We've got customers in heavy fabrication, mostly people who build rail vehicle bodies and big welded frames, who still check their work with tapes and theodolites. I want us to offer them a twin-bridge gantry coordinate measuring machine, with two touch probes working on one job at the same time, one from each end. We'd sell about two a year.

Together the probes have to cover 6.5 m long, 3.2 m wide and 2.2 m high. I'd like errors within 0.05 mm anywhere after calibration, in a hall at about 25 °C. Every axis should do at least 200 mm/s in free travel. Each arm carries our usual indexing head, which has an 80 mm square flange with four M4 screws on a 64 mm square, and takes probes up to 0.3 kg. The customer gives us 11 by 7 m of floor, good for 40 t. Nothing may stand above 8.6 m, because loads pass over it, and the crane lifts 10 t. Our standard cabinet feeds the drives 90 V DC, 2 kW continuous in all. Shop air is 6 bar, and 300 l/min of it is ours. If air or power fails in mid-move, nothing may drop or get scored. I want emergency stops in reach from the aisle and from the work side.

Build cost should stay under €450,000 a machine. We have our own fabrication shop (the plate table takes 3 m), sheet metal, turning, mid-size milling and grinding, paint, and printers for plastics. We also have regular suppliers for castings, forgings, stone, composites, mouldings, gears, extrusions, heat treatment, coatings and electronics. We have nothing that can machine a piece as long as the whole machine.

**Design reasoning**

**What two probes over 6.5 m ask for**

The work stands still. If it travelled on a table under two fixed bridges, both probes would share that one movement, and neither could measure on its own. So both bridges travel, on one pair of rails.

Each near foot is 2,290 long, which keeps the bridge from yawing. Two feet and their buffers use up much of a 9,120 rail. If both arms hung between the bridges, they would cover only 6.0 m. I hang each arm on the outer side of its beam, 335 from the beam's centre, and the styli then cover x = 705 to 8,045, or 7.34 m. The price is that the two arms never come closer than 3.04 m along the rails. The middle is measured by one bridge while the other is parked.

**Raised rails on walls that nobody mills**

Rails on the floor would need legs 4.06 m high. With the rail tops at 1,350 the legs are 2.71 m, and a leg of the same section bends 3.4 times less. Solid concrete walls would weigh about 32 t against an estimated 10 t for hollow steel ones, which would bring the machine to about 55 t. So the walls are welded boxes of 12.7 and 25.4 plate. Each has three bays, 2,800 or 2,890 long, to suit the plate table.

We can't mill an 8.4 m wall, and the cost aim rules out sending it out. Instead the walls are levelled on screw feet, and 25 small packers are ground to the gaps measured under the rails. The rails are bought as lapped granite, 320 by 210. A short pier carries the near rail's end beyond its wall.

**Floating a bridge of 9.2 t**

I estimate 9.2 t for a bridge, or 90 kN. Rolling guides would add friction and their own running errors, so the bridge floats on air at 0.55 MPa. Four 240 pads carry the near foot at about 11.6 kN each, and two 300 pads carry the far foot at 22 kN each. The far pads see 22,000 / 70,700 = 0.31 MPa. The two inner near pads sit on disc springs, so that all four share the load.

Only the near rail guides sideways. The granite beam and the concrete floor differ by roughly 4 µm per metre and kelvin. Over 4.85 m that is 19 µm per kelvin, more than an air film of 10.

**One driven side**

A second 400 W motor on each bridge, at the far foot, would add 2 x 5.3 A x 90 V = 954 W and break the 2 kW limit. Two of half the size would stay within it, but cost a second rack and drive. One 400 W gearmotor therefore drives each near foot, through a 2:1 belt and a split pinion on a rack. The force is 21.6 x 2 x 0.96 / 0.0318 = 1,300 N, which brings 9.2 t to 250 mm/s in 1.8 s.

The mass lies about 2.7 m from the rack, so a peak of 2,000 N twists the bridge with 5.4 kN m. Over guide pads 2.01 m apart that is 2.7 kN. A preload of 3.9 kN leaves 1.2 kN on one fixed pad and puts 6.6 kN on the other. The jolt of an emergency stop may raise that to about 8 kN, and I expect the pad to ground at 10.8 kN. Both figures are still to be tested. Scales on both rails read the yaw that remains.

**A beam that hardly feels its carriage**

The beam is a granite slab on edge, 280 by 1,540 and 5,280 long. It weighs 6.4 t, which the crane can lift. A carriage of about 300 kg at mid-span bends it by 3,000 x 4.85³ / (48 x 50 GPa x 0.085 m⁴) = 1.7 µm. Half the depth would give 13 µm. A steel box would be lighter, but would need long ground ways.

The slab stands on 6 mm resin beds poured after levelling, so the leg caps need no milling. A post beside the near leg holds it upright at three heights, through ground shims.

The carriage is a welded aluminium frame round the beam, on two top pads and four opposed pairs at the sides. A belt pulls it with 11.5 / 0.0477 = 240 N.

**An arm that must not drop**

An air cylinder would lose its lift with the air supply. A steel weight of 56.5 kg balances the ram over two sheaves instead. It hangs as far from the beam on the other side, so the carriage stays level. The Z motor gives 11.5 / 0.0239 = 480 N. If the rope breaks, the brake holds 1.3 x 20 / 0.0239 = 1,090 N against about 560 N of ram. The weight, though, would fall up to 2.6 m, with 56.5 x 9.81 x 2.6 = 1,440 J. Stopped within 5 mm by the bare carriage floor, it would strike with 290 kN. So a block of aluminium honeycomb, 100 by 150 and 250 high, stands on the floor beneath it. In use the weight stays at least 66 above the block.

The block crushes at 0.8 MPa, or 12 kN, and takes up the fall in 1,440 / (12,000 - 554) = 126 mm, of about 175 that it can give. It stands 75 outside the floor's screws, which puts 12 x 595 / 520 = 13.7 kN on the nearest four. That is 6.9 kN each if the inner two take it all, and an M10 screw bears over 30. Between those two the floor bends with 13,700 x 290 / 4 = 1.0 kN m. A strip 200 wide and 19 thick then sees 82 MPa, and yields at about 240. Both would bear twice the load. The blow does ground the carriage's pads, the two top ones with about 7 kN each against 2.2. After a broken rope the block is replaced, and pads and beam must be examined before the machine runs again.

Carbon fibre would be the better ram, but the cost aim decides for a 130 aluminium tube, ground to 129, with ways of filled epoxy. It grows 4.2 x 23 x 5 = 480 µm between 20 and 25 °C, so two sensors inside it correct Z.

**Making two a year**

Patterns and dies don't pay at this number. Legs and walls are cut plate, welded, stress-relieved and then drilled. This asks for flat plates, square ends and hand holes. Pads, sheaves and shafts are turned, and drive cases and guide rings are milled from aluminium. Rails, beams, racks, gearmotors, scales, switches, probe heads and energy chains are bought. Y and Z use the same size of gearmotor.

**Leads, hoses and failures**

A gliding chain for each bridge lies in a tray on the near wall, with power, signals and air. A smaller one runs along the beam to the carriage. Leads pass through the near post in a comb.

Each near foot carries a 20 l receiver behind a non-return valve. From 5.5 down to 4.5 bar it gives 20 l of air, and at 130 l/min that floats the bridge for 9 s. The motors, braking into resistors, stop it in an estimated 290 mm.

**Erection and service**

The walls and rails come first. Each bridge then gets its legs, beam, resin, Y motor, X drive, carriage, ram, tower, probe head and Y belt, in that order. The near lift pads are set with a key through plugged holes in the shelf top. The Y motor comes off with its plate and pulley. A cover opens on to the junction boxes, and doors on to the beam's bolts.

**Check against the brief**

- Volume: met. Between limit switches it is 7.32 by 3.62 by 2.46 m, for 6.5 by 3.2 by 2.2. It starts 0.43 m above the floor, so the work has to stand on supports.
- Two probes at once: met, with the arms 3.04 m apart or more.
- Error of 0.05 mm: to be tested. The weak spot is the ram: fully down, it bends about 20 µm for each newton at its end. One side 0.05 K warmer bends it by 23 x 0.05 x 3.36² / (2 x 0.129) = 50 µm, which its two sensors can't see. Unless an error budget clears it before release, it has to be carbon fibre.
- Speed: met in free travel, with 250 mm/s in X and 300 in Y and Z, where 200 is asked. X creeps at 50 mm/s over the last 300 before an end and 600 before the other bridge.
- Probe of 0.3 kg: met. It needs 0.38 N m at 130 mm, and the head gives 0.45. The ram's nose has the four M4 threads on a 64 square for its 80 flange.
- Floor: met, at 9.7 by 6.3 m of 11 by 7. This counts the left bridge's chain, which swings nearly 0.6 m past the rail's end.
- Height: met, at 7.78 m under 8.6.
- Mass: 33 t by estimate, to be weighed. Granite makes up 16 t of it. The floor's 40 t leave about 7 for the work and its supports, so customers must tell us their heaviest job.
- Crane: met. The heaviest lift is the 6.4 t beam, and the crane takes 10.
- Power: met, at (5.3 + 2.7 + 2.7) x 90 x 2 = 1.93 kW of 2.
- Air: about 260 l/min of our 300, to be tested.
- Air or power failure: to be tested from full speed. The pads must float until all is at rest, and the Z brakes must hold.
- Stops: met at the near foot, with one 1.54 m up toward the aisle and one 1.70 m up toward the work. The third, on the far foot, faces away from the work. Between work and far wall it is missed, and that foot's front needs a fourth.
- Cost: not costed. Quotes and our own hours have to be added up against €450,000 before release. Ground packers, resin beds, the aluminium ram and the one-sided drive serve it.

Two more weak spots remain to be mended. The rails are open to dust, and the feet need wipers ahead of their pads. An X limit switch trips only 10 ahead of its buffer, so a bridge that passes it still touches the buffer at creep speed. It runs on 290 x 50 / 250 = 58, which calls for a switch that reaches beyond the present 100.

design.py (build123d, millimetres) builds the pieces and their assembly, and ends with product, the parts list, where each made piece names the folder of its shop programs. Part 1 of 5:

FILE: design.py
"""Twin travelling-bridge coordinate measuring machine: two air-bearing bridges on one pair of raised granite rails."""

from contextlib import contextmanager
from math import acos, cos, hypot, pi, radians, sin, tan

from build123d import *


# X runs along the rails (on a bridge: from the middle of its beam), Y from the near rail's outer face, Z from the floor.

# Stock
PLATE, HEAVY, STOP_T, SEAT, SHEET = 9.53, 12.7, 15.88, 25.4, 2.66
ALU, ALU_THIN = 19.05, 12.7
CLEAR = {3: 3.4, 4: 4.5, 5: 5.5, 6: 6.6, 8: 9, 10: 11, 12: 13.5, 16: 18, 20: 22}
LEAD_IN, END_PLAY, GROMMET = 0.5, 0.2, 22
WASHERS = {6: (6.4, 17, 3), 8: (8.4, 23, 4), 20: (21, 50, 6)}  # DIN 6340
WIDE = {5: 6, 6: 7.5, 8: 10, 10: 12, 16: 19, 20: 24}  # clearance holes of long patterns and weldments
PITCH = {3: 0.5, 4: 0.7, 5: 0.8, 6: 1, 8: 1.25, 10: 1.5, 12: 1.75, 16: 2, 20: 2.5, 24: 3}

BRIDGE_X, CARRIAGE_Y, RAM_SIDE = {1: 1390, 2: 4170}, {1: 4850, 2: 4560}, {1: -1, 2: 1}

# Guideways
BAYS = 3
RAIL_L, RAIL_W, RAIL_H, RAIL_TOP = 9120, 320, 210, 1350
PACKER_L, PACKER_T = 200, 9
WALL_Z, WALL_TOP = 80, RAIL_TOP - RAIL_H - PACKER_T
WALL_X, WALL_Y, WALL_BAY, WALL_W = -60, -30, 2800, 600
FAR_X, FAR_Y, FAR_BAY, FAR_W, FAR_TOP = 25, 5240, 2890, 800, 1345
FAR_D = 360  # depth of the far foot, the far leg and the trough of the far rail
FAR_MID = FAR_Y + FAR_D / 2
RAIL_BOLTS, WALL_RIBS, LEVELLERS, LEVELLER_IN = (250, 1100, 1700, 2550), (0, 950, 1850), (200, 1050, 1750, 2600), 100  # in a bay
DECK_PLUGS, DECK_PLUG_Y = [780 + k * FAR_BAY / 3 for k in range(3)], 5810
PIER_X, PIER_L, PIER_FEET = 8640, 400, (100, 300)  # under the right end of the near rail
TRAY_W, TRAY_H, TRAY_LIP, TRAY_Z, BEND_R = 200, 265, 90, 240, 3.5
TRAY_SCREWS, TRAY_SCREW_H = (200, 1250, 1550, 2600), 65
TRAY_WINDOW = (240, 150, 10, (WALL_BAY / 2, -100))  # under the base connector
STOP_Y, STOP_Z, STOP_BOLTS = -120, 1365, [(y, z) for y in (60, 260) for z in (-70, -170)]
RACK_X, RACK_Y, RACK_L, RACK_PITCH, RACK_H, RACK_W, RACK_FLANGE = 15, 27, 2990, 10, 29, 25, (24, 10)
RACK_SCREWS = [95 + k * 700 for k in range(5)]
RACK_INSERT = 13  # the hole that an M8 insert is bonded in
RACK_SCREW_Y = 1.5 * RACK_INSERT
MODULE = RACK_PITCH / pi
TAPE_W, TAPE_T, X_TAPE_Y, FAR_TAPE_Y = 8, 0.2, 308, FAR_MID - 152

# Air pads: diameter, height, port thread and its pitch, thread of the ball screw, depth of the grooves.
# The grooves are shallow enough for the film to damp at every frequency; deeper ones would hammer.
# A pad bows round its ball seat and grounds at its middle first, so those on fixed screws, which take the drive's moments, are the thicker.
PADS = {
    "Far lift pad": (300, 90, 18, 1.5, 20, 0.08),  # carries 22 kN, and grounds at 31
    "Fixed lift pad": (240, 85, 18, 1.5, 20, 0.06),  # 10 to 14.6 kN, and 21
    "Lift pad": (240, 60, 18, 1.5, 20, 0.06),  # 11.6 kN, and 18
    "Fixed guide pad": (180, 50, 10, 1, 20, 0.04),  # 3.9 kN, and 10.8
    "Guide pad": (150, 30, 10, 1, 20, 0.04),  # 3.9 kN, and 7
    "Beam pad": (80, 22, 5, 0.8, 12, 0.03),  # 1.1 to 1.6 kN, and 2.2
    "Ram pad": (56, 18, 5, 0.8, 8, 0.02),  # 0.5 kN, and 1
}
FILM, JET, JET_D, JET_L, JET_BORE, GROOVE_W, GROOVE_RING = 0.01, 0.8, 3, 3, 2.8, 1.191, 0.8
BALL_SCREWS = {20: (1.5, 15.875, 95), 12: (1, 9.525, 85), 8: (1, 6.35, 40)}  # pitch, ball, length from the ball's centre
BALL_SEATS = {20: (25, 10, 36, 4), 12: (12, 7, 18, 3), 8: (8, 5.5, 12, 3)}  # guide hole and its depth, head and its thickness
# DIN 2093 disc springs, behind one pad of each opposed pair and the two inner lift pads: series, outside, bore, thickness, free and fitted height
DISCS = {
    "Lift pad": ("A", 50, 25.4, 3, 4.1, 3.3),  # 11.6 kN, a quarter of the near foot's load, and 14 N more for each um
    "Guide pad": ("B", 50, 25.4, 2, 3.4, 2.6),  # 3.9 kN, and 4 N
    "Beam pad": ("A", 25, 12.2, 1.5, 2.05, 1.9),  # 1.1 kN, and 7 N
    "Ram pad": ("A", 16, 8.2, 0.9, 1.25, 1.12),  # 0.5 kN, and 4 N
}
FITTINGS = {18: (22, 22), 10: (14, 20), 5: (8, 16)}  # across flats, length
PORT_Z, TEE = {18: 16, 10: 10, 5: 7}, 12  # ports over the face; stem and arms of a tee
PORT_FLAT, PORT_FLAT_H = 1, {18: 30, 10: 19, 5: 12.5}  # the fitting's ring seals on this flat, as in ISO 9974

# Near foot
FOOT_X0, FOOT_X1, ARM_W, ARM_Y, ARM_Z = -960, 1330, 280, -225, 1145
ARMS = (FOOT_X0 + ARM_W / 2, FOOT_X1 - ARM_W / 2)
ARM_IN = ARM_W - 2 * PLATE
SHELF_X0, SHELF_X1, SHELF_Y, SOLE_Z, SHELF_Z = FOOT_X0 + ARM_W, FOOT_X1 - ARM_W, 140, 1420, 1610
SHELF_IN = SHELF_Z - PLATE - SOLE_Z - SEAT
LEG_Y0, LEG_Y1, SPINE_Z0, SPINE_Z1 = 360, 780, 1160, 1790
LEG_MID, LEG_IN, SPINE_H = (LEG_Y0 + LEG_Y1) / 2, LEG_Y1 - LEG_Y0 - 2 * PLATE, SPINE_Z1 - SPINE_Z0
LIFT_X, LIFT_Y, KEY_HOLE = (ARMS[0], -535, 840, ARMS[1]), 178, 50
GUIDE_Z, PAD_PLATE_Y, ARM_SOLE_Z, GUIDE_HOSE, ARM_HOSE = 1245, -60, 1445, 140, 45
COVER_Z, COVER_SCREWS = 1365, (170, 230)
ARM_CABLE_Y, ARM_CABLE_Z, CARRIER_SCREWS = -160, 1545, [(-105, 0), (105, 0)]
X_SWITCH_Y, X_LIMIT_Z, X_SLOW_Z, AISLE_BUTTON = -180, 1345, 1388, (-150, 1540)
X_HEAD_X, X_HEAD_LEAD, MOTOR_LEAD, SIGNAL_Z = 500, 580, (50, ARM_CABLE_Z), 1320
BUTTON_X, BUTTON_Z, MANIFOLD_X, MANIFOLD_Z, MANIFOLD_SCREWS = 1050, 1700, -200, 1470, [(-120, 0), (120, 0)]
SPINE_LEADS = [MOTOR_LEAD, (ARMS[0] + GUIDE_HOSE, GUIDE_Z), (ARMS[1] - GUIDE_HOSE, GUIDE_Z), *[(x, RAIL_TOP + PORT_Z[18]) for x in (*LIFT_X, X_HEAD_LEAD)]]
SPINE_HATCH_Z, SPINE_HATCH_SCREWS = 1435, (360, 400)

# Near leg and post
BEAM_T, BEAM_Y1, BEAM_Z0, BEAM_Z1 = 280, 5640, 4060, 5600
BED, BEAM_EDGE = 6, 4  # resin between the legs' caps and the beam
CAP_TOP = BEAM_Z0 - BED
CAP_Z = CAP_TOP - SEAT
LEG_BASE_X, LEG_TOP_X, LEG_H = -440, -55, CAP_Z - SPINE_Z1
RIB_Z = (2350, 2950, 3550)
POST_X0, POST_IN, POST_TOP, POST_SEAM, BAR_T = 345, 160, 5460, 3400, 10
POST_X1 = POST_X0 + POST_IN + 2 * PLATE
POST_MID = (POST_X0 + POST_X1) / 2
POST_RIB_Z = (2500, POST_SEAM - PLATE / 2, 4280, 4640, 5200)
BUTTRESS_RUN, BUTTRESS_Y, BUTTRESS_LAND, BUTTRESS_H = 360, 400, 15, POST_SEAM - SPINE_Z1
SPINE_RIBS = (LEG_BASE_X, POST_X0, POST_X1 - PLATE, POST_X1 + BUTTRESS_RUN + 10)
RECESS_X, RECESS_Z, RECESS_W, RECESS_H, RECESS_LAP = 20, 1840, 480, 300, 20
LEG_COVER, LEG_COVER_SCREWS = (150, 3805), (120, 175)
DOOR, DOOR_HOLE, DOOR_SCREWS = 290, 230, (260, 260)
LEG_DOORS, FAR_DOOR_Z = [(RECESS_X, 1960), (145, 3790)], 3850
HATCH_Y, HATCH_Z, HATCH_SCREWS = 470, 4820, (540, 255)
SHIM, SHIM_HOLE = 3, 17
SPACER_X = BEAM_T / 2 + SHIM + SEAT
SPACER_W, SPACER_WALL, SPACER_R, SPACER_L = 400, 10, 20, POST_X0 - SPACER_X
SPACER_Y = LEG_Y1 - SPACER_W / 2
SPACER_H, MID_SPACER_H, SPACER_Z, SPACER_BOLTS = 200, 300, (4290, 4825, 5360), [(-120, 0), (120, 0)]
BEAM_WASHER, BOLT_SINK = 60, 36  # 70 kN in an M16 presses the granite with 28 MPa
NEAR_SEAT_X, JACKS, BED_DOWELS, BED_DOWEL, DOWEL_SOCKET = 50, (120, 290), [(0, -145), (0, 145)], (16, 50), (24, 24)
NEAR_BOLTS = [(NEAR_SEAT_X + x, y) for x in (-40, 40) for y in (-110, 110)]
FAR_BOLTS = [(x, y) for x in (-80, 80) for y in (-100, 100)]
BOARD_L, BOARD_W, BOARD_T, BOARD_SCREWS, BOARD_LIFT = 120, 80, 1.6, (110, 70), 10
BOARD_PLUGS = {"J1": (0, 27), "J2": (-20, -27), "J3": (25, -27)}
POST_CABLE_Y, SENSOR_LEAD_Z, LIFTING_HOLE = 645, 4000, (160, 3510)
Y_SWITCH_X, Y_SWITCH_Z = 110, 3980

# Far leg
FAR_FOOT_L, FAR_Z0, FAR_Z1, FAR_BASE, FAR_NECK, FAR_PAD_X, FAR_SEAT_L = 2100, 1380, 1740, 470, 220, 800, 360
FAR_H, FAR_IN, FAR_FOOT_H = CAP_Z - FAR_Z1, FAR_D - 2 * PLATE, FAR_Z1 - FAR_Z0
FAR_SEAT_Z, FAR_PAD_Y, FAR_BUTTON_Z, FAR_HOSES = 1450, 6, 1620, [(175, y) for y in range(20, 141, 30)]

# Ducts along the beam
DUCT_W, DUCT_H, DUCT_WALL, DUCT_L, DUCT_Z = 70, 290, 4, 4620, SPACER_Z[1]
DUCT_Y = {1: LEG_Y1, -1: LEG_Y0}
DUCT_X, DUCT_TOP = (BEAM_T + DUCT_W) / 2, DUCT_Z + DUCT_H / 2
DUCT_HOLES, DUCT_OUTLETS = [450 + k * 430 for k in range(10)], [(-12, z) for z in (2500, 2560, 2620)]
GUARDS = {"Loop guard": (1100, 1528), "Anchor guard": (2632, 1418)}  # start and length
GUARD_H, GUARD_FOOT, GUARD_SCREWS, GUARD_SCREW_IN = 180, 68, range(100, 1301, 400), 62
GUARD_SLOT, GUARD_NOTCH, DUCT_INLETS = (10, 5, 2), (170, 76, 5), [(y, 20) for y in range(-105, 106, 30)]
# Energy chain to the carriage, which rolls on the guards' feet
CHAIN_W, CHAIN_H, CHAIN_R, CHAIN_LANE, CHAIN_X, CHAIN_Y, CHAIN_LUG_Z = 50, 28, 75, 15, 178, 3080, 5160
CHAIN_END_L, CHAIN_TAB, CHAIN_SCREW_IN, CHAIN_SCREWS = 30, 3.5, 45, (-12, 12)
CHAIN_ANCHOR = [(CHAIN_X + x, CHAIN_Y + CHAIN_SCREW_IN) for x in CHAIN_SCREWS]
DUCT_TAPS = [(DUCT_W / 2 - GUARD_SCREW_IN, start - DUCT_Y[1] + y) for start, _ in GUARDS.values() for y in GUARD_SCREWS] + [(x - DUCT_X, y - DUCT_Y[1]) for x, y in CHAIN_ANCHOR]

# Carriage, about the middle of beam and ram, with the ram toward +X
TUBE, TUBE_WALL, TUBE_R, VENT, TOWER_X, TOWER_Y = 60, 6, 3, 3.5, 260, 145
TUBE_X0, TUBE_X1, TUBE_Y0, TUBE_Y1 = TOWER_X - TUBE / 2, TOWER_X + TUBE / 2, TOWER_Y - TUBE / 2, TOWER_Y + TUBE / 2
SADDLE_Z, SADDLE_Y, FLOOR_Z, FLOOR_X, FLOOR_Y = 5690, 490, 3990, 470, 330
TOP_PAD_Y, UPPER_PAD, LOWER_PAD = 400, (300, 5545), (270, 4110)
HANGER_Z, HANGER_Y, NOSE_Y, NOSE_H = 5495, 360, 400, 35
# The buffers meet the hanger's noses, about 160 over the carriage's centre of mass, so that it doesn't tip.
Y_STOPS, Y_BUFFER_X, Y_BUFFER_Z = {1: 710, -1: 5310}, 220, 5512  # by the way that each looks
Y_STOP_ANGLE, Y_STOP_L, Y_STOP_BOLTS = (120, 120, 12), 80, [(90, -22), (90, 22)]
FLOOR_BOLTS, TOWER_BOLTS = (TOWER_Y, 215), (225, 330)
COLLAR_Z, COLLAR_X, COLLAR_IN = 5620, 500, 465
TOWER_Z, RUNG_Z, HEAD_Z, HEAD_X = SADDLE_Z + ALU + ALU_THIN, 6350, 7480, 480
BRACE, BRACE_WALL, BRACE_ANGLE, BRACE_RUN = 50, 5, 30, 285
BRACE_L = BRACE_RUN / sin(radians(BRACE_ANGLE))
SHEAVE_R, SHEAVE_RIM, SHEAVE_W, SHEAVE_Z, SHEAVE_GAP, ROPE = 110, 116, 30, 7660, 20, 5
ROPE_GROOVE, ROPE_BED = ROPE + 0.4, SHEAVE_R - ROPE / 2
BEARING_D, BEARING_OD, BEARING_W, BEARING_RING = 20, 47, 14, 28.6  # 6204
SADDLE_GEAR_Y, TOP_HOSE_Y, SIDE_HOSE_Y = 70, 270, UPPER_PAD[0] - TEE - PADS["Beam pad"][0] / 2
SADDLE_HOSES = [(sx * (BEAM_T / 2 + PORT_Z[5]), sy * (SIDE_HOSE_Y if sx else TOP_HOSE_Y)) for sx in (-1, 0, 1) for sy in (-1, 1)]

# Ram, its guides and its counterweight
RAM_STOCK, RAM_WALL, RAM_R, RAM_GRIND, RAM_X, RAM_Z, RAM_L = 130, 10, 8, 0.5, 335, 2640, 4200
RAM = RAM_STOCK - 2 * RAM_GRIND
RAM_UP, RAM_DOWN = 520, 1980
PLUG_GLUE = 0.3  # all round, which takes up the scatter of the tube's bore
FLANGE_T, PLUG, PLUG_L, PLUG_R = 20, RAM_STOCK - 2 * (RAM_WALL + PLUG_GLUE), 40, 12
RING, RING_IN, RING_R, RING_H, RING_SCREWS, RING_Z, RAM_HOLE = 226, 186, 25, 60, (196, 196), (FLOOR_Z, 4600), 150
RING_PADS = [(90, -32), (90, 32), (180, 0), (270, -32), (270, 32), (0, 0)]  # face and offset
RAM_BUFFER, RAM_SWITCH, PROBE_LEAD = (360, -92), (325, -92), (-30, -30)
WEIGHT, WEIGHT_Z, WEIGHT_SCREWS, GUIDE_T = (100, 160, 450), 4850, [(0, -40), (0, 40)], 12
CRUSH_BLOCK = (100, 150, 250)  # under the weight, which it stops with 12 kN if the rope breaks
ROD_D, ROD_X, ROD_L = 24, 430, 3520
STAY_D, STAY_WALL, STAY_L, STAY_Z = 10, 1.5, COLLAR_IN - ROD_X - ROD_D / 2, COLLAR_Z + ALU / 2  # holds the rod at half its height
RAM_SENSOR_IN = 400  # from each end of the ram
PROBE_SCREWS, PROBE_FLANGE, PROBE_BODY, PROBE_PIVOT, PROBE_ARM, PROBE_L, STYLUS_L = (64, 64), 8, 70, 100, 40, 40, 50

# Drives. Belts are AT10; they and their pulleys are drawn at the pitch circle
BELT_PITCH, BELT_T, BELT_W, X_BELT_W, SMALL_TEETH, LARGE_TEETH = 10, 2, 25, 32, 15, 30
SMALL_R, LARGE_R = SMALL_TEETH * BELT_PITCH / 2 / pi, LARGE_TEETH * BELT_PITCH / 2 / pi
PINION_TEETH, PINION_W, PINION_BORE, PULLEY_BORE, FLANK_PLAY = 20, 29, 18, 24, 0.04
DRIVE_X, DRIVE_Z, DRIVE_SPAN = 225, RAIL_TOP + RACK_H - MODULE + PINION_TEETH * MODULE / 2, 386.8  # a belt of 1000
BACK_T, CASE_T, CASE_POCKET, POCKET_W, POCKET_TOP, SHAFT_HOLE = 20, 63, 45, 120, 445, 40
CASE_W, CASE_NECK, CASE_FOOT, CASE_STEP, CASE_TOP = 230, 180, -50, 230, 480
DRIVE_BOLTS = [(x, y) for x in (-88, 88) for y in (75, 170)]
CASE_SCREWS, CASE_DOWELS = [(-75, 440), (75, 440)], [(-88, 0), (88, 0)]
PEEP_Y, PEEP, PEEP_SCREWS = 125, (60, 44, 12), [(-45, 0), (45, 0)]
HOOD, HOOD_T, HOOD_WALL, HOOD_SCREWS, HOOD_TAP = (180, 90, 10), 50, 4, [(-75, 20), (75, 20)], 23
HOOD_POCKET, HOOD_STEPS = (78, 110, 20, (0, -16)), [(-25.5, 33), (-36.5, HOOD_T - HOOD_WALL)]  # edge and depth, 3 clear of the rack's teeth and of its screws
X_BELT_Z, NECK, TAKE_UP = 45.5, 10, 1
SHAFT_STEPS = [(BEARING_D, BEARING_W), (28, 8), (PULLEY_BORE, 37), (BEARING_D, 21), (PINION_BORE, 28)]  # diameter and length, from the rear
KEYS = {18: (6, 6, 25, 3.5), 22: (6, 6, 32, 3.5), 24: (8, 7, 32, 4)}  # DIN 6885 A, by the shaft: width, height, length, depth of the seat
KEY_SEATS = [(PULLEY_BORE, 40.5), (PINION_BORE, 94)]
SPIGOT, SPIGOT_H, CIRCLE, SHAFT, SHAFT_L = 68, 8, 80, 22, 46  # 90 mm planetary output flange, for 2400 N of belt pull
MOTOR_OFF, BELT_OFF, WHEEL_W = 23, 32, 32  # from the plates of motor and idler to the middle of the belt
Y_BELT_X, Y_BELT_Z, Y_MOTOR_Y, Y_LEAD_Z = 178, 5390, 870, 5280
Y_LUG_W, Y_PLATE_REACH, Y_PLATE_SCREWS = 34, 83, [(-70, -28), (-70, 28)]
IDLER_ANGLE, IDLER_ANGLE_L, IDLER_BOLTS, DRAW_SCREW = (150, 100, 12), 100, [(122, -28), (122, 28)], 70
Y_IDLER_Y = BEAM_Y1 + IDLER_ANGLE[2] - DRAW_SCREW
Z_BELT_X, Z_BELT_Y, Z_MOTOR_Z, Z_IDLER_Z = 345, 92, 4730, 7430
AXLE_D, AXLE_COLLAR, AXLE_COLLAR_L, AXLE_SEAT, AXLE_TAIL, SLOT = 12, 26, 14, 35, 28, (25, 13)
ANCHOR, CLAMP_T, CLAMP_Z, CLAMP_SCREWS, ANCHOR_SCREWS = (20, 50, 72), 10, 35, (40, 38), [(0, -9), (0, 9)]
ANCHOR_X = Z_BELT_X + SMALL_R + BELT_T + ANCHOR[0] / 2
CLAMP, CLAMP_TEETH, TOOTH_GAP, TOOTH_H, TOOTH_L, TOOTH_FLANK = (70, 50), 6, 4.7, 2.7, 25.5, 30  # the gap at its floor
BELT_ARM = (80, 50, 8)
BUFFERS = {"Bridge buffer": (80, 80, 12), "Buffer": (50, 40, 10), "Ram buffer": (30, 20, 8)}  # diameter, height, stud
READ_ANGLE, READ_W, READ_H, READ_GAP, READ_HOLE, READ_PITCH = (40, 55, 5), 16, 27, 1, 21, 30
READ_L, READ_FEET, Z_READ_L, Z_READ_H, Z_READ_FEET = 50, [(25, -15), (25, 15)], 32, 30, [(15, 6), (30, 6)]
Z_READ_X, Z_TAPE_Y = (RING - Z_READ_L) / 2, 48
READ_TAPS = [(SOLE_Z - RAIL_TOP - READ_GAP - READ_HOLE, s * READ_PITCH / 2) for s in (-1, 1)]
Z_READ_TAPS = [(Z_READ_H + s * READ_PITCH / 2, Z_READ_X - RAM / 2 - READ_GAP - READ_HOLE) for s in (-1, 1)]
RING_TAPS = [(Z_READ_X + v, Z_TAPE_Y - READ_W / 2 - u) for u, v in Z_READ_FEET]
TAPES = {"X": (20, RAIL_L - 40), "Far X": (FAR_X + 20, BAYS * FAR_BAY - 40), "Y": (1050, 3920), "Z": (RAM_Z + 100, RAM_L - 200)}  # start and length

# Bought units
GEARBOX_L, Y_MOTOR_L, Z_MOTOR_L, ENCODER_L, SOCKET_L, REDUCER, X_MOTOR_L = 75, 85, 120, 25, 15, 90, 350
SWITCH_L, BUTTON_L, BUTTON_HOLE, READ_HEAD_L, ROPE_STUD, LUG_T = 42, 45, 22.5, 44, 55, 4  # the hole is that of IEC 60947-5-1
MANIFOLD_L, MANIFOLD_T, PORT_H, PORTS, JUNCTION_H, SOCKETS, SOCKET_ROW = 260, 25, 35, range(-99, 100, 18), 55, range(-84, 85, 24), 40
AIR_SET_L, AIR_SET_T, AIR_SET_PITCH, AIR_SET_DROP, AIR_SET_OUT, AIR_SET_KNOB = 220, 78, 44, 45, 50, 30
AIR_SET_X, AIR_SET_Z, AIR_SET_SCREWS = 200, 1690, [(-50, 0), (50, 0)]  # in the open, on the back of the foot
RECEIVER_D, RECEIVER_L, RECEIVER_OUT, RECEIVER_INLET, RECEIVER_VALVE, RECEIVER_NIPPLE = 206, 690, 113, -160, 40, 20
RECEIVER_X, RECEIVER_Z, RECEIVER_SCREWS = 720, 1420, (440, 250)
AIR_LEADS = {"supply": (30, AIR_SET_Z - AIR_SET_DROP), "switch": (AIR_SET_X + 2 * AIR_SET_PITCH, 1720), "receiver": (290, RECEIVER_Z)}
BASE_BOX, CARRIER_BOX, CARRIER_FLANGE, CARRIER_PITCH, BULKHEAD, MOTOR_GLAND = 250, (180, 150, 85), 280, 45, 30, 70
BASE_SOCKETS, BASE_COUPLING = (50, 105), 155  # power, signals and air of each bridge, from the tray's lip
BASE_X, BASE_LEAD_Z, SENSOR, SENSOR_Z, BEAM_SENSOR = WALL_X + 1.5 * WALL_BAY, 360, (30, 12, 8), 1153, (NEAR_SEAT_X, 950)
SHEAVE_X = (SHEAVE_R - RAM_X, RAM_X - SHEAVE_R)
Y_ENDS = [y + way * (BUFFERS["Buffer"][1] + NOSE_Y) for way, y in Y_STOPS.items()]
LOW_STOP = RAM_Z + RAM_L - RAM_DOWN - BUFFERS["Ram buffer"][1]
HIGH_STOP = RAM_Z + RAM_L + FLANGE_T + RAM_UP + BUFFERS["Ram buffer"][1]
LEG_EARTH, SADDLE_EARTH, WALL_EARTH, EARTH_H = (-370, ARM_CABLE_Z), (-150, -140), (WALL_BAY / 2 + 200, BASE_LEAD_Z), 12
GLAND, GLAND_PITCH, CLIP_H = 12, 1.5, 4

# Combs that grip the leads in the post and at the saddle: Y and diameter of each lead
POST_LEADS = {"J2": (540, 8), "J1": (565, 8), "motor": (582, 10), "far head": (595, 5), "far button": (606, 5), "left": (620, 8), "right": (634, 8), "air": (648, 10), "power": (664, 10), "signal": (682, 12)}
RISERS = {"limit": (183, 4), "upper": (191, 4), "Z head": (199, 5), "lower": (207, 4), "Y head": (215, 5), "motor": (228, 10), "signal": (245, 12), "power": (262, 10), "air": (278, 10)}
COMB_T, COMB_Z, RISER_X = 6, POST_RIB_Z[3] + PLATE, TUBE_X1 + 7
HOSE_CLIPS, TOWER_CLIPS, TOWER_LEAD_X, RUNG_CLIP_X = (4300, 4850, 5400), (5950, 6650, 7350), 245, 175
POST_COMB_SCREWS, SADDLE_COMB_SCREWS = [(370, 545), (370, 675)], [(250, 195), (250, 270)]

# Gliding energy chains, through these places (X on the bridge, Z) from the foot to the floor of the tray.
CARRIER_D, CARRIER_Z = 44, 1095
CARRIER_REST = TRAY_Z + SHEET + CARRIER_D / 2 + 1
CARRIERS = {
    1: [(900, 930), (660, 775), (300, 630), (-80, 545), (-470, 520), (-870, 570), (-1270, 695), (-1520, 750), (-1690, 680), (-1750, 530), (-1680, 390), (-1530, 300), (-1350, CARRIER_REST)],
    2: [(-610, 960), (-420, 860), (-70, 770), (350, 710), (750, 680), (1150, 685), (1320, 665), (1430, 570), (1455, 440), (1380, 315), (1180, CARRIER_REST)],
}


# ---------------------------------------------------------------- sketches and features


def poly(*points):
    with BuildSketch() as sketch:
        turn = sum(a[0] * b[1] - a[1] * b[0] for a, b in zip(points, points[1:] + points[:1]))
        Polygon(*(points if turn > 0 else points[::-1]), align=None)
    return sketch.sketch


def rect(x0, y0, x1, y1):
    return poly((x0, y0), (x1, y0), (x1, y1), (x0, y1))


def mirrored(*half):
    """An outline that is symmetric about Y, from its right half."""
    return poly(*half, *[(-x, y) for x, y in reversed(half)])


def oblong(length, width, radius=0, at=(0, 0)):
    with BuildSketch() as sketch:
        with Locations(at):
            RectangleRounded(length, width, radius) if radius else Rectangle(length, width)
    return sketch.sketch


def box_section(width, height, wall, radius):
    return oblong(width, height, radius) - oblong(width - 2 * wall, height - 2 * wall, max(radius - wall, 0))


def angle_section(width, height, wall):
    return poly((0, 0), (width, 0), (width, wall), (wall, wall), (wall, height), (0, height))


def hexagon(flats):
    with BuildSketch() as sketch:
        RegularPolygon(flats / 2, 6, major_radius=False)
    return sketch.sketch


def corners(pitches, at=(0, 0)):
    return [(at[0] + i * pitches[0] / 2, at[1] + j * pitches[1] / 2) for i in (-1, 1) for j in (-1, 1)]


def bolt_circle(diameter, at=(0, 0)):
    return corners((diameter * cos(pi / 4),) * 2, at)


def shifted(spots, x, y):
    return [(u + x, v + y) for u, v in spots]


def level(z):
    return Plane.XY.offset(z)


def facing(way, *origin):
    return Plane(origin, z_dir=way)


def drill(diameter, spots=((0, 0),), plane=Plane.XY, depth=None):
    """Holes into the face that the plane lies on; right through if no depth is given."""
    with Locations(*[plane.location * Pos(*spot) for spot in spots]):
        if depth:
            Cylinder(diameter / 2, depth, align=(Align.CENTER, Align.CENTER, Align.MAX), mode=Mode.SUBTRACT)
        else:
            Hole(diameter / 2)


def bore(diameter, plane, depth, spot=(0, 0)):
    """A seat with a lead-in chamfer."""
    drill(diameter, [spot], plane, depth)
    with Locations(plane.location * Pos(*spot)):
        Cone(diameter / 2, diameter / 2 + LEAD_IN, LEAD_IN, align=(Align.CENTER, Align.CENTER, Align.MAX), mode=Mode.SUBTRACT)


def boss(diameter, height, spots=((0, 0),), plane=Plane.XY):
    with Locations(*[plane.location * Pos(*spot) for spot in spots]):
        Cylinder(diameter / 2, height, align=(Align.CENTER, Align.CENTER, Align.MIN))


def window(length, width, at=(0, 0), radius=20):
    extrude(oblong(length, width, radius, at), CASE_T, mode=Mode.SUBTRACT)


def doorway(at):
    window(DOOR_HOLE, DOOR_HOLE, at, 40)
    drill(6, corners(DOOR_SCREWS, at))


def turned(*profile):
    """Revolves (radius, height) points about Z."""
    revolve(Plane.XZ * poly(*profile), Axis.Z)


PX, NX, PY, NY, UP, DOWN = (1, 0, 0), (-1, 0, 0), (0, 1, 0), (0, -1, 0), (0, 0, 1), (0, 0, -1)
UNDERSIDE = Plane((0, 0, 0), x_dir=NX, z_dir=DOWN)


# ---------------------------------------------------------------- guideways
# Each wall is welded from three bays of plate, as the cutting table is 3000 long


def wall_sole(bay, width, feet=LEVELLERS):
    with BuildPart() as sole:
        extrude(rect(0, HEAVY, bay, width - HEAVY), SEAT)
        drill(24, [(x, y) for x in feet for y in (LEVELLER_IN, width - LEVELLER_IN)])
    return sole.part


def wall_back(bay, height):
    with BuildPart() as back:
        extrude(rect(0, 0, bay, height), HEAVY)
        for x in RAIL_BOLTS:
            window(260, 300, (x, 820), 60)  # hand holes to the rail bolts
    return back.part


def make_wall_sole():
    return wall_sole(WALL_BAY, WALL_W)


def wall_top(bay, bolts):
    with BuildPart() as top:
        extrude(rect(0, HEAVY, bay, WALL_W - HEAVY), SEAT)
        drill(WIDE[16], [(x, RAIL_W / 2 - WALL_Y) for x in bolts])
    return top.part


def make_wall_top():
    return wall_top(WALL_BAY, RAIL_BOLTS)


def make_pier_sole():
    return wall_sole(PIER_L, WALL_W, PIER_FEET)


def make_pier_top():
    return wall_top(PIER_L, [PIER_L / 2])


def make_pier_side():
    with BuildPart() as plate:
        extrude(rect(0, 0, PIER_L, WALL_TOP - WALL_Z), HEAVY)
    return plate.part


def make_wall_face():
    with BuildPart() as face:
        extrude(rect(0, 0, WALL_BAY, WALL_TOP - WALL_Z), HEAVY)
        drill(8, [(x, TRAY_Z + TRAY_SCREW_H - WALL_Z) for x in TRAY_SCREWS])
        drill(6, shifted([WALL_EARTH], 0, -WALL_Z))
        drill(GROMMET, [(WALL_BAY / 2, BASE_LEAD_Z - WALL_Z)])  # for the rail's temperature sensor
    return face.part


def make_wall_back():
    return wall_back(WALL_BAY, WALL_TOP - WALL_Z)


def make_wall_rib():
    height = WALL_TOP - WALL_Z - 2 * SEAT
    with BuildPart() as rib:
        extrude(rect(HEAVY, 0, WALL_W - HEAVY, height), HEAVY)
        window(260, 560, (WALL_W / 2, height / 2), 80)
    return rib.part


def make_far_wall_sole():
    return wall_sole(FAR_BAY, FAR_W)


def make_far_wall_seat():
    with BuildPart() as seat:
        extrude(rect(0, HEAVY, FAR_BAY, FAR_D), SEAT)
        drill(WIDE[16], [(x, FAR_D / 2) for x in RAIL_BOLTS])
    return seat.part


def make_far_wall_riser():
    with BuildPart() as riser:
        extrude(rect(0, 0, FAR_BAY, FAR_TOP - HEAVY - WALL_TOP), HEAVY)
    return riser.part


def make_far_wall_deck():
    with BuildPart() as deck:
        extrude(rect(0, FAR_D - HEAVY, FAR_BAY, FAR_W - HEAVY), HEAVY)
        drill(24, [(x, DECK_PLUG_Y - FAR_Y) for x in DECK_PLUGS])
    return deck.part


def make_deck_boss():  # lengthens the thread of a lifting eye
    with BuildPart() as plate:
        extrude(oblong(70, 70), STOP_T)
        drill(24)
    return plate.part


def make_far_wall_face():
    with BuildPart() as face:
        extrude(rect(0, 0, FAR_BAY, FAR_TOP - WALL_Z), HEAVY)
    return face.part


def make_far_wall_back():
    return wall_back(FAR_BAY, FAR_TOP - WALL_Z)


def make_far_wall_rib():
    low, high = WALL_TOP - WALL_Z - 2 * SEAT, FAR_TOP - HEAVY - WALL_Z - SEAT
    with BuildPart() as rib:
        extrude(poly((HEAVY, 0), (FAR_W - HEAVY, 0), (FAR_W - HEAVY, high), (FAR_D, high), (FAR_D, low), (HEAVY, low)), HEAVY)
        window(440, 560, (FAR_W / 2, low / 2), 80)
    return rib.part


def make_rail_packer():  # each is ground to the gap measured at its place on the levelled wall, in place of a milled seat
    with BuildPart() as packer:
        extrude(oblong(PACKER_L, RAIL_W - 20), PACKER_T)
        drill(WIDE[16])
    return packer.part


def make_cable_tray():
    with BuildPart() as tray:
        with BuildSketch(Plane.YZ) as section:
            add(poly((0, TRAY_LIP), (0, 0), (-TRAY_W, 0), (-TRAY_W, TRAY_H), (SHEET - TRAY_W, TRAY_H), (SHEET - TRAY_W, SHEET), (-SHEET, SHEET), (-SHEET, TRAY_LIP)))
            fillet(section.vertices().group_by(Axis.Y)[1], BEND_R)
            fillet(section.vertices().group_by(Axis.Y)[0], BEND_R + SHEET)
        extrude(amount=WALL_BAY)
        drill(WIDE[8], [(x, TRAY_SCREW_H) for x in TRAY_SCREWS], Plane.XZ.offset(SHEET), SHEET)
    return tray.part


def make_feed_tray():
    with BuildPart() as tray:
        add(make_cable_tray())
        extrude(oblong(*TRAY_WINDOW), SHEET, mode=Mode.SUBTRACT)
    return tray.part


def make_end_stop():  # takes 1.9 kN from a bridge that creeps past its limit switch, which puts 2.7 kN on the guide pads
    with BuildPart() as stop:
        extrude(poly((-205, -45), (-70, -45), (20, -205), (295, -205), (295, 45), (-205, 45)), SEAT)
        fillet(stop.edges().filter_by(Axis.Z), 10)
        drill(CLEAR[16], STOP_BOLTS)
        drill(12, [(STOP_Y, 0)])
    return stop.part


# ---------------------------------------------------------------- air pads


def air_pad(name):
    """The face lies at z = 0. A gallery from the flat on the rim feeds the jet, and shallow grooves spread the air. The hole in the back guides the ball seat."""
    diameter, height, port, pitch, screw, groove = PADS[name]
    guide, depth, _, _ = BALL_SEATS[screw]
    ring, flat = diameter * GROOVE_RING, diameter / 2 - PORT_FLAT
    with BuildPart() as pad:
        boss(diameter, height)
        chamfer(pad.edges().filter_by(GeomType.CIRCLE), 0.5)
        with BuildSketch():
            Circle((ring + GROOVE_W) / 2)
            Circle((ring - GROOVE_W) / 2, mode=Mode.SUBTRACT)
            Rectangle(ring, GROOVE_W)
            Rectangle(GROOVE_W, ring)
        extrude(amount=groove, mode=Mode.SUBTRACT)
        bore(guide, level(height), depth)
        extrude(rect(flat, -diameter / 2, diameter, diameter / 2), PORT_FLAT_H[port], mode=Mode.SUBTRACT)
        rim = facing(PX, flat, 0, PORT_Z[port])
        drill(port - pitch, plane=rim, depth=flat + 2)
        with Locations(facing(NX, -2, 0, PORT_Z[port])):
            Cone((port - pitch) / 2, 0, 0.3 * (port - pitch), align=(Align.CENTER, Align.CENTER, Align.MIN), mode=Mode.SUBTRACT)  # the drill's point
        drill(port, plane=rim, depth=port + 1)
        drill(JET_BORE, plane=UNDERSIDE, depth=PORT_Z[port])
        drill(JET_D, plane=UNDERSIDE, depth=JET_L + 0.5)
    return pad.part


def seat_profile(screw):
    guide, depth, head, thick = BALL_SEATS[screw]
    r, end = guide / 2 - 0.025, 0.5 - depth
    return [(r - 0.5, end), (r, end + 0.5), (r, 0), (head / 2, 0), (head / 2, thick)]


def ball_seat(screw):
    """Its stem slides in the pad; its head bears, at z = 0, on the pad or on a disc spring."""
    thick = BALL_SEATS[screw][3]
    with BuildPart() as seat:
        turned((0, seat_profile(screw)[0][1]), *seat_profile(screw), (0, thick))
        with Locations((0, 0, thick)):
            Sphere(BALL_SCREWS[screw][1] / 2, mode=Mode.SUBTRACT)
    return seat.part


def make_large_ball_seat():
    return ball_seat(20)


def make_middle_ball_seat():
    return ball_seat(12)


def make_small_ball_seat():
    return ball_seat(8)


def make_far_lift_pad():
    return air_pad("Far lift pad")


def make_fixed_lift_pad():
    return air_pad("Fixed lift pad")


def make_lift_pad():
    return air_pad("Lift pad")


def make_fixed_guide_pad():
    return air_pad("Fixed guide pad")


def make_guide_pad():
    return air_pad("Guide pad")


def make_beam_pad():
    return air_pad("Beam pad")


def make_ram_pad():
    return air_pad("Ram pad")


# ---------------------------------------------------------------- near foot


def make_spine_front():
    with BuildPart() as plate:
        extrude(rect(FOOT_X0, 0, FOOT_X1, SPINE_H), PLATE)
        window(RECESS_W, RECESS_H, (RECESS_X, RECESS_Z - SPINE_Z0), 10)
        drill(40, [(x, GUIDE_Z - SPINE_Z0) for x in ARMS])
        drill(GROMMET, shifted(SPINE_LEADS, 0, -SPINE_Z0))
        drill(6, shifted([LEG_EARTH], 0, -SPINE_Z0))
        for x in ARMS:
            window(180, 70, (x, ARM_CABLE_Z - SPINE_Z0))
        for z in (SIGNAL_Z, MANIFOLD_Z, ARM_CABLE_Z):
            drill(6, shifted(MANIFOLD_SCREWS, MANIFOLD_X, z - SPINE_Z0))
    return plate.part


def make_spine_back():
    hatch = (MANIFOLD_X, SPINE_HATCH_Z - SPINE_Z0)
    with BuildPart() as plate:
        extrude(rect(FOOT_X0, 0, FOOT_X1, SPINE_H), PLATE)
        drill(80, [(x, GUIDE_Z - SPINE_Z0) for x in ARMS])  # to the guide pads' screws
        drill(BUTTON_HOLE, [(BUTTON_X, BUTTON_Z - SPINE_Z0)])
        drill(6, shifted(AIR_SET_SCREWS, AIR_SET_X, AIR_SET_Z - SPINE_Z0))
        drill(8, corners(RECEIVER_SCREWS, (RECEIVER_X, RECEIVER_Z - SPINE_Z0)))
        drill(GROMMET, shifted(AIR_LEADS.values(), 0, -SPINE_Z0))
        window(SPINE_HATCH_SCREWS[0] - 30, SPINE_HATCH_SCREWS[1] - 30, hatch, 40)  # to the junction boxes
        drill(6, corners(SPINE_HATCH_SCREWS, hatch))
    return plate.part


def make_spine_cover():
    with BuildPart() as cover:
        extrude(oblong(SPINE_HATCH_SCREWS[0] + 30, SPINE_HATCH_SCREWS[1] + 30, 10), SHEET)
        drill(WIDE[6], corners(SPINE_HATCH_SCREWS))
    return cover.part


def make_spine_top():
    with BuildPart() as plate:
        extrude(rect(FOOT_X0, -LEG_IN / 2, FOOT_X1, LEG_IN / 2), PLATE)
        window(RECESS_W + 2 * RECESS_LAP + 2, 2 * PLATE, (RECESS_X, -LEG_IN / 2), 0)
        window(520, 280, (RECESS_X, -25))
        window(110, 280, (POST_MID, 0))
    return plate.part


def make_spine_floor():
    with BuildPart() as plate:
        extrude(rect(FOOT_X0, -LEG_IN / 2, FOOT_X1, LEG_IN / 2), PLATE)
        for x in (ARMS[0] + 80, ARMS[1] - 80):
            window(320, 260, (x, 0), 60)
    return plate.part


def make_spine_end():
    with BuildPart() as plate:
        extrude(oblong(LEG_IN, SPINE_H - 2 * PLATE), STOP_T)
        drill(12)
    return plate.part


def make_spine_rib():
    with BuildPart() as rib:
        extrude(oblong(LEG_IN, SPINE_H - 2 * PLATE), PLATE)
        window(280, 400, radius=50)
    return rib.part


def make_pad_boss():
    with BuildPart() as plate:
        extrude(oblong(140, 120), SEAT)
        drill(20)
    return plate.part


def cheek_outline():
    high, sole, toe, gap = SHELF_Z - PLATE - ARM_Z, SOLE_Z - ARM_Z, -70, -35
    return poly((ARM_Y, 0), (toe, 0), (toe, 40), (gap, 40), (gap, sole), (LEG_Y0, sole), (LEG_Y0, high), (ARM_Y, high))


def make_outer_cheek():
    with BuildPart() as cheek:
        extrude(cheek_outline(), PLATE)
        drill(12, [(X_SWITCH_Y, X_LIMIT_Z - ARM_Z)])
        drill(18, [(X_SWITCH_Y, X_SLOW_Z - ARM_Z)])
    return cheek.part


def make_inner_cheek():
    with BuildPart() as cheek:
        extrude(cheek_outline(), PLATE)
    return cheek.part


def make_button_cheek():  # its stop button is reached from the aisle, between the pinion and the end of the foot
    with BuildPart() as cheek:
        extrude(cheek_outline(), PLATE)
        drill(BUTTON_HOLE, shifted([AISLE_BUTTON], 0, -ARM_Z))
    return cheek.part


def make_arm_sole():
    with BuildPart() as sole:
        extrude(rect(-ARM_IN / 2, PAD_PLATE_Y, ARM_IN / 2, LEG_Y0), SEAT)
        drill(20, [(0, LIFT_Y)])
        drill(GROMMET, [(0, -PORT_Z[10])])
    return sole.part


def make_shelf_sole():
    with BuildPart() as sole:
        extrude(rect(SHELF_X0, SHELF_Y, SHELF_X1, LEG_Y0), SEAT)
        drill(20, [(x, LIFT_Y) for x in LIFT_X[1:3]])
        drill(6, [(X_HEAD_X + v, X_TAPE_Y + READ_W / 2 + u) for u, v in READ_FEET])
    return sole.part


def make_pad_plate():
    with BuildPart() as plate:
        extrude(rect(-ARM_IN / 2, ARM_Z + 40 - GUIDE_Z, ARM_IN / 2, ARM_SOLE_Z + SEAT - GUIDE_Z), SEAT)
        drill(20)
    return plate.part


def make_bracket_front():
    middle = (0, COVER_Z - ARM_Z)
    with BuildPart() as plate:
        extrude(rect(-ARM_IN / 2, 0, ARM_IN / 2, SHELF_Z - PLATE - ARM_Z), PLATE)
        window(140, 280, middle)
        drill(6, corners(COVER_SCREWS, middle))
    return plate.part


def make_bracket_floor():
    with BuildPart() as plate:
        extrude(rect(-ARM_IN / 2, ARM_Y + PLATE - ARM_CABLE_Y, ARM_IN / 2, PAD_PLATE_Y - SEAT - ARM_CABLE_Y), PLATE)
        window(150, 60)
        drill(8, CARRIER_SCREWS)
    return plate.part


def make_bracket_cover():
    with BuildPart() as cover:
        extrude(oblong(200, 295, 8), SHEET)
        drill(WIDE[6], corners(COVER_SCREWS))
    return cover.part


def shelf_top(end, arm, pads):
    with BuildPart() as plate:
        extrude(poly((end, ARM_Y), (arm, ARM_Y), (arm, SHELF_Y), (0, SHELF_Y), (0, LEG_Y0), (end, LEG_Y0)), PLATE)
        drill(KEY_HOLE, [(x, LIFT_Y) for x in pads])  # for the key and socket that set the lift pads
    return plate.part


def make_left_shelf_top():
    return shelf_top(FOOT_X0, SHELF_X0, LIFT_X[:2])


def make_right_shelf_top():
    return shelf_top(FOOT_X1 - POST_X0, SHELF_X1 - POST_X0, [x - POST_X0 for x in LIFT_X[2:]])


def shelf_front(length, sight_hole):
    with BuildPart() as plate:
        extrude(rect(0, 0, length, SHELF_IN), PLATE)
        drill(26, [(sight_hole, SHELF_IN / 2)])
    return plate.part


def make_left_shelf_front():
    return shelf_front(SHELF_X0, LIFT_X[1])


def make_right_shelf_front():
    return shelf_front(SHELF_X1 - POST_X0, LIFT_X[2] - POST_X0)


def make_notch_cheek():
    with BuildPart() as plate:
        extrude(rect(0, 0, LEG_Y0 - SHELF_Y - PLATE, SHELF_IN), PLATE)
    return plate.part


def make_drive_bracket():
    with BuildPart() as plate:
        extrude(rect(DRIVE_X - POST_X0, SOLE_Z + SEAT - DRIVE_Z, POST_X0 - DRIVE_X, SHELF_Z - DRIVE_Z), SEAT)
        drill(10, DRIVE_BOLTS)
    return plate.part


# ---------------------------------------------------------------- near leg and post


def leg_outline():
    return poly((LEG_BASE_X, 0), (POST_X0, 0), (POST_X0, LEG_H), (LEG_TOP_X, LEG_H))


def make_leg_front():
    hatch = (LEG_COVER[0], LEG_COVER[1] - SPINE_Z1)
    with BuildPart() as plate:
        extrude(leg_outline(), PLATE)
        window(RECESS_W, RECESS_H, (RECESS_X, RECESS_Z - SPINE_Z1), 10)
        drill(30, shifted([LIFTING_HOLE], 0, -SPINE_Z1))  # for the lifting bar
        window(LEG_COVER_SCREWS[0] - 30, LEG_COVER_SCREWS[1] - 30, hatch)
        drill(6, corners(LEG_COVER_SCREWS, hatch))
    return plate.part


def make_leg_cover():
    with BuildPart() as cover:
        extrude(oblong(LEG_COVER_SCREWS[0] + 30, LEG_COVER_SCREWS[1] + 30, 8), SHEET)
        drill(WIDE[6], corners(LEG_COVER_SCREWS))
    return cover.part


def make_leg_back():
    with BuildPart() as plate:
        extrude(leg_outline(), PLATE)
        for spot in shifted(LEG_DOORS, 0, -SPINE_Z1):
            doorway(spot)
        drill(30, shifted([LIFTING_HOLE], 0, -SPINE_Z1))
        drill(12, [(Y_SWITCH_X, Y_SWITCH_Z - SPINE_Z1)])
        drill(GROMMET, [(BEAM_SENSOR[0], SENSOR_LEAD_Z - SPINE_Z1)])
    return plate.part


def make_recess_panel():
    with BuildPart() as plate:
        extrude(oblong(RECESS_W + 2 * RECESS_LAP, RECESS_H + 2 * RECESS_LAP), PLATE)
    return plate.part


def slope_plate(run, rise, width):
    """Lies along X from the foot of the slope. Its square ends stop short of the plates that they lean on, and the weld fills the wedge."""
    short = round(PLATE * run / rise + 0.2, 1)
    with BuildPart() as plate:
        extrude(rect(short, -width / 2, round(hypot(run, rise) - 0.6), width / 2), PLATE)
    return plate.part


def make_leg_slope():
    return slope_plate(LEG_TOP_X - LEG_BASE_X, LEG_H, LEG_IN)


def leg_rib(z):
    length = round(POST_X0 - LEG_BASE_X - (LEG_TOP_X - LEG_BASE_X) * (z + PLATE - SPINE_Z1) / LEG_H - PLATE - 0.7)
    with BuildPart() as rib:
        extrude(rect(-length, -LEG_IN / 2, 0, LEG_IN / 2), PLATE)
        window(length - 200, 220, (-length / 2, 0), 60)
    return rib.part


def make_low_leg_rib():
    return leg_rib(RIB_Z[0])


def make_middle_leg_rib():
    return leg_rib(RIB_Z[1])


def make_high_leg_rib():
    return leg_rib(RIB_Z[2])


def beam_seat(x, bolts):
    """The beam is levelled on four jacking screws over two dowels, and bedded in resin; then the jacking screws come out."""
    drill(WIDE[20], bolts)
    drill(16, corners(JACKS, (x, 0)))
    drill(BED_DOWEL[0] - 0.02, shifted(BED_DOWELS, x, 0))


def make_leg_cap():
    with BuildPart() as cap:
        extrude(rect(LEG_TOP_X, LEG_Y0 - LEG_MID, POST_X0, LEG_Y1 - LEG_MID), SEAT)
        beam_seat(NEAR_SEAT_X, NEAR_BOLTS)
    return cap.part


def make_buttress_side():
    with BuildPart() as plate:
        extrude(poly((0, 0), (BUTTRESS_RUN, 0), (BUTTRESS_LAND, BUTTRESS_H), (0, BUTTRESS_H)), PLATE)
    return plate.part


def make_buttress_slope():
    return slope_plate(BUTTRESS_RUN - BUTTRESS_LAND, BUTTRESS_H, LEG_Y1 - BUTTRESS_Y - 2 * PLATE)


def make_post_side():  # the post's sides are butt-welded from two plates
    step, high = SPINE_Z1 - SHELF_Z, POST_SEAM - SHELF_Z
    with BuildPart() as plate:
        extrude(poly((SHELF_Y, 0), (LEG_Y0, 0), (LEG_Y0, step), (LEG_Y1, step), (LEG_Y1, high), (SHELF_Y, high)), PLATE)
    return plate.part


def make_post_inner_plate():
    with BuildPart() as plate:
        extrude(rect(SHELF_Y, 0, LEG_Y1, POST_TOP - POST_SEAM), PLATE)
        window(130, 250, (POST_CABLE_Y, DUCT_Z - POST_SEAM))
        drill(3, corners(BOARD_SCREWS, (HATCH_Y, HATCH_Z - POST_SEAM)))
    return plate.part


def make_post_outer_plate():
    middle = (HATCH_Y, HATCH_Z - POST_SEAM)
    with BuildPart() as plate:
        extrude(rect(SHELF_Y, 0, LEG_Y1, POST_TOP - POST_SEAM), PLATE)
        window(400, 210, middle, 40)
        drill(8, corners(HATCH_SCREWS, middle))
    return plate.part


def make_post_front():
    with BuildPart() as bar:
        extrude(oblong(POST_IN, BAR_T), POST_TOP - SHELF_Z)
    return bar.part


def make_post_back():
    with BuildPart() as bar:
        extrude(oblong(POST_IN, BAR_T), POST_TOP - SPINE_Z1)
        drill(GROMMET, [(0, Y_LEAD_Z - SPINE_Z1)], Plane.XZ)  # for the Y motor's lead
    return bar.part


def make_post_cap():
    with BuildPart() as plate:
        extrude(oblong(POST_IN, LEG_Y1 - SHELF_Y - 2 * BAR_T), PLATE)
    return plate.part


def make_post_rib():
    with BuildPart() as rib:
        extrude(oblong(POST_IN, LEG_Y1 - SHELF_Y - 2 * BAR_T), PLATE)
        window(100, 480)
        drill(6, shifted(POST_COMB_SCREWS, -POST_MID, -(SHELF_Y + LEG_Y1) / 2))
    return rib.part


def comb(x, leads, screws):
    """Each lead is pushed through a throat of 0.8 of its diameter into a hole that grips it."""
    (first, thin), *_, (last, thick) = leads.values()
    with BuildPart() as plate:
        extrude(rect(screws[0][0] - 12, first - thin / 2 - 5, x + 12, last + thick / 2 + 5), COMB_T)
        for y, d in leads.values():
            drill(d, [(x, y)])
            window(14, 0.8 * d, (x + 7, y), 0)
        drill(CLEAR[6], screws)
    return plate.part

def make_post_comb():
    return comb(POST_MID, POST_LEADS, POST_COMB_SCREWS)


def make_saddle_comb():
    return comb(RISER_X, RISERS, SADDLE_COMB_SCREWS)


def make_post_cover():
    with BuildPart() as cover:
        extrude(oblong(HATCH_SCREWS[0] + 40, HATCH_SCREWS[1] + 40, 8), SHEET)
        drill(CLEAR[8], corners(HATCH_SCREWS))
    return cover.part


def make_door():
    with BuildPart() as door:
        extrude(oblong(DOOR, DOOR, 10), SHEET)
        drill(WIDE[6], corners(DOOR_SCREWS))
    return door.part


def make_spacer_box():
    with BuildPart() as box:
        extrude(box_section(SPACER_W, SPACER_H, SPACER_WALL, SPACER_R), SPACER_L)
    return box.part


def make_middle_spacer_box():
    with BuildPart() as box:
        extrude(box_section(SPACER_W, MID_SPACER_H, SPACER_WALL, SPACER_R), SPACER_L)
        drill(GROMMET, DUCT_INLETS, Plane.YZ.offset(SPACER_W / 2), SPACER_WALL)  # into the duct
    return box.part


def spacer_plate(height):
    with BuildPart() as plate:
        extrude(oblong(SPACER_W, height, SPACER_R), SEAT)
        drill(16, SPACER_BOLTS)
    return plate.part


def make_spacer_shim():  # ground to suit, in place of a milled joint face
    with BuildPart() as shim:
        extrude(oblong(SPACER_W - 40, SPACER_H - 20), SHIM)
        drill(SHIM_HOLE, SPACER_BOLTS)
    return shim.part


def make_beam_washer():
    with BuildPart() as washer:
        boss(BEAM_WASHER, HEAVY)
        drill(SHIM_HOLE)
    return washer.part


def make_spacer_plate():
    return spacer_plate(SPACER_H)


def make_middle_spacer_plate():
    return spacer_plate(MID_SPACER_H)


def motor_plate(reach):
    with BuildPart() as plate:
        extrude(rect(-reach, -REDUCER / 2, REDUCER / 2, REDUCER / 2), HEAVY)
        drill(SPIGOT + 0.5)
        drill(CLEAR[6], bolt_circle(CIRCLE))
    return plate.part


def make_y_motor_plate():
    """Comes off its lug with motor and pulley, away from the beam."""
    with BuildPart() as plate:
        add(motor_plate(Y_PLATE_REACH))
        drill(CLEAR[8], Y_PLATE_SCREWS)
    return plate.part


def make_y_motor_lug():
    root = LEG_Y1 - Y_MOTOR_Y
    with BuildPart() as lug:
        extrude(rect(root, -REDUCER / 2, root + Y_LUG_W, REDUCER / 2), HEAVY)
        drill(8, Y_PLATE_SCREWS)
    return lug.part


# ---------------------------------------------------------------- far leg


def make_far_foot_front():
    with BuildPart() as plate:
        extrude(rect(-FAR_FOOT_L / 2, 0, FAR_FOOT_L / 2, FAR_FOOT_H), PLATE)
    return plate.part


def make_far_foot_back():
    with BuildPart() as plate:
        extrude(rect(-FAR_FOOT_L / 2, 0, FAR_FOOT_L / 2, FAR_FOOT_H), PLATE)
        for x in (-FAR_PAD_X, FAR_PAD_X):
            window(200, 140, (x, 150), 40)  # to the lift pads' screws
        drill(BUTTON_HOLE, [(0, FAR_BUTTON_Z - FAR_Z0)])
    return plate.part


def make_far_foot_top():
    with BuildPart() as plate:
        extrude(oblong(FAR_FOOT_L, FAR_IN), PLATE)
        window(500, 200, radius=60)
    return plate.part


def make_far_foot_end():
    with BuildPart() as plate:
        extrude(rect(-FAR_IN / 2, 0, FAR_IN / 2, FAR_FOOT_H - PLATE), PLATE)
    return plate.part


def make_far_foot_rib():
    height = FAR_Z1 - PLATE - SOLE_Z
    with BuildPart() as rib:
        extrude(rect(-FAR_IN / 2, 0, FAR_IN / 2, height), PLATE)
        drill(160, [(0, height / 2)])
    return rib.part


def make_far_pad_seat():
    with BuildPart() as seat:
        extrude(oblong(FAR_SEAT_L, FAR_IN), SEAT)
        drill(20, [(0, FAR_PAD_Y)])
    return seat.part


def make_far_head_lug():
    with BuildPart() as lug:
        extrude(rect(-35, FAR_Y + PLATE - FAR_TAPE_Y, 35, 60), HEAVY)
        drill(6, [(v, READ_W / 2 + u) for u, v in READ_FEET])
    return lug.part


def make_far_leg_front():
    with BuildPart() as plate:
        extrude(mirrored((FAR_BASE, 0), (FAR_NECK, FAR_H)), PLATE)
        drill(12, [(Y_SWITCH_X, Y_SWITCH_Z - FAR_Z1)])
    return plate.part


def make_far_leg_back():
    with BuildPart() as plate:
        extrude(mirrored((FAR_BASE, 0), (FAR_NECK, FAR_H)), PLATE)
        doorway((0, FAR_DOOR_Z - FAR_Z1))
    return plate.part


def make_far_leg_slope():
    return slope_plate(FAR_BASE - FAR_NECK, FAR_H, FAR_IN)


def far_rib(z):
    length = 2 * round(FAR_BASE - (FAR_BASE - FAR_NECK) * (z + PLATE - FAR_Z1) / FAR_H - PLATE - 0.6)
    with BuildPart() as rib:
        extrude(oblong(length, FAR_IN), PLATE)
        window(length - 160, 200, radius=50)
    return rib.part


def make_low_far_rib():
    return far_rib(RIB_Z[0])


def make_middle_far_rib():
    return far_rib(RIB_Z[1])


def make_high_far_rib():
    return far_rib(RIB_Z[2])


def make_far_leg_cap():
    with BuildPart() as cap:
        extrude(oblong(2 * FAR_NECK, FAR_D), SEAT)
        beam_seat(0, FAR_BOLTS)
        drill(GROMMET, FAR_HOSES)
    return cap.part


# ---------------------------------------------------------------- on the beam


def make_beam_duct():
    """Along Z, with the beam on its -X side. The screws go in through the row of larger holes."""
    row = [(0, z) for z in DUCT_HOLES]
    roof = Plane.XZ.offset(DUCT_H / 2)
    with BuildPart() as duct:
        extrude(box_section(DUCT_W, DUCT_H, DUCT_WALL, TUBE_R), DUCT_L)
        drill(WIDE[10], row, Plane.YZ)
        drill(25, row, Plane.YZ.offset(DUCT_W / 2), DUCT_WALL)
        drill(GROMMET, DUCT_OUTLETS, roof, DUCT_WALL)
        drill(4, DUCT_TAPS, roof, DUCT_WALL)
    return duct.part


def guard_openings(name):
    """Slots for its screws; the anchor guard has more for the chain's end, and a notch round the duct's outlets."""
    start, edge = GUARDS[name][0], DUCT_X + DUCT_W / 2
    openings = [oblong(*GUARD_SLOT, (x, GUARD_SCREW_IN)) for x in GUARD_SCREWS]
    if name == "Anchor guard":
        openings += [oblong(*GUARD_SLOT, (y - start, edge - x)) for x, y in CHAIN_ANCHOR]
        openings.append(oblong(*GUARD_NOTCH, (DUCT_Y[1] + DUCT_OUTLETS[1][1] - start, GUARD_FOOT)))
    return openings


def chain_guard(name):
    with BuildPart() as guard:
        with BuildSketch(Plane.YZ) as section:
            add(angle_section(GUARD_FOOT, GUARD_H, SHEET))
            fillet(section.vertices().sort_by_distance((SHEET, SHEET))[0], BEND_R)
            fillet(section.vertices().sort_by_distance((0, 0))[0], BEND_R + SHEET)
        extrude(amount=GUARDS[name][1])
        for opening in guard_openings(name):
            extrude(opening, SHEET, mode=Mode.SUBTRACT)
    return guard.part


def make_loop_guard():
    return chain_guard("Loop guard")


def make_anchor_guard():
    return chain_guard("Anchor guard")


def make_carriage_stop():
    with BuildPart() as stop:
        extrude(angle_section(*Y_STOP_ANGLE), Y_STOP_L / 2, both=True)
        drill(CLEAR[10], Y_STOP_BOLTS, Plane.XZ)
        drill(10, [(Y_BUFFER_X - BEAM_T / 2, 0)], Plane.YZ)
    return stop.part
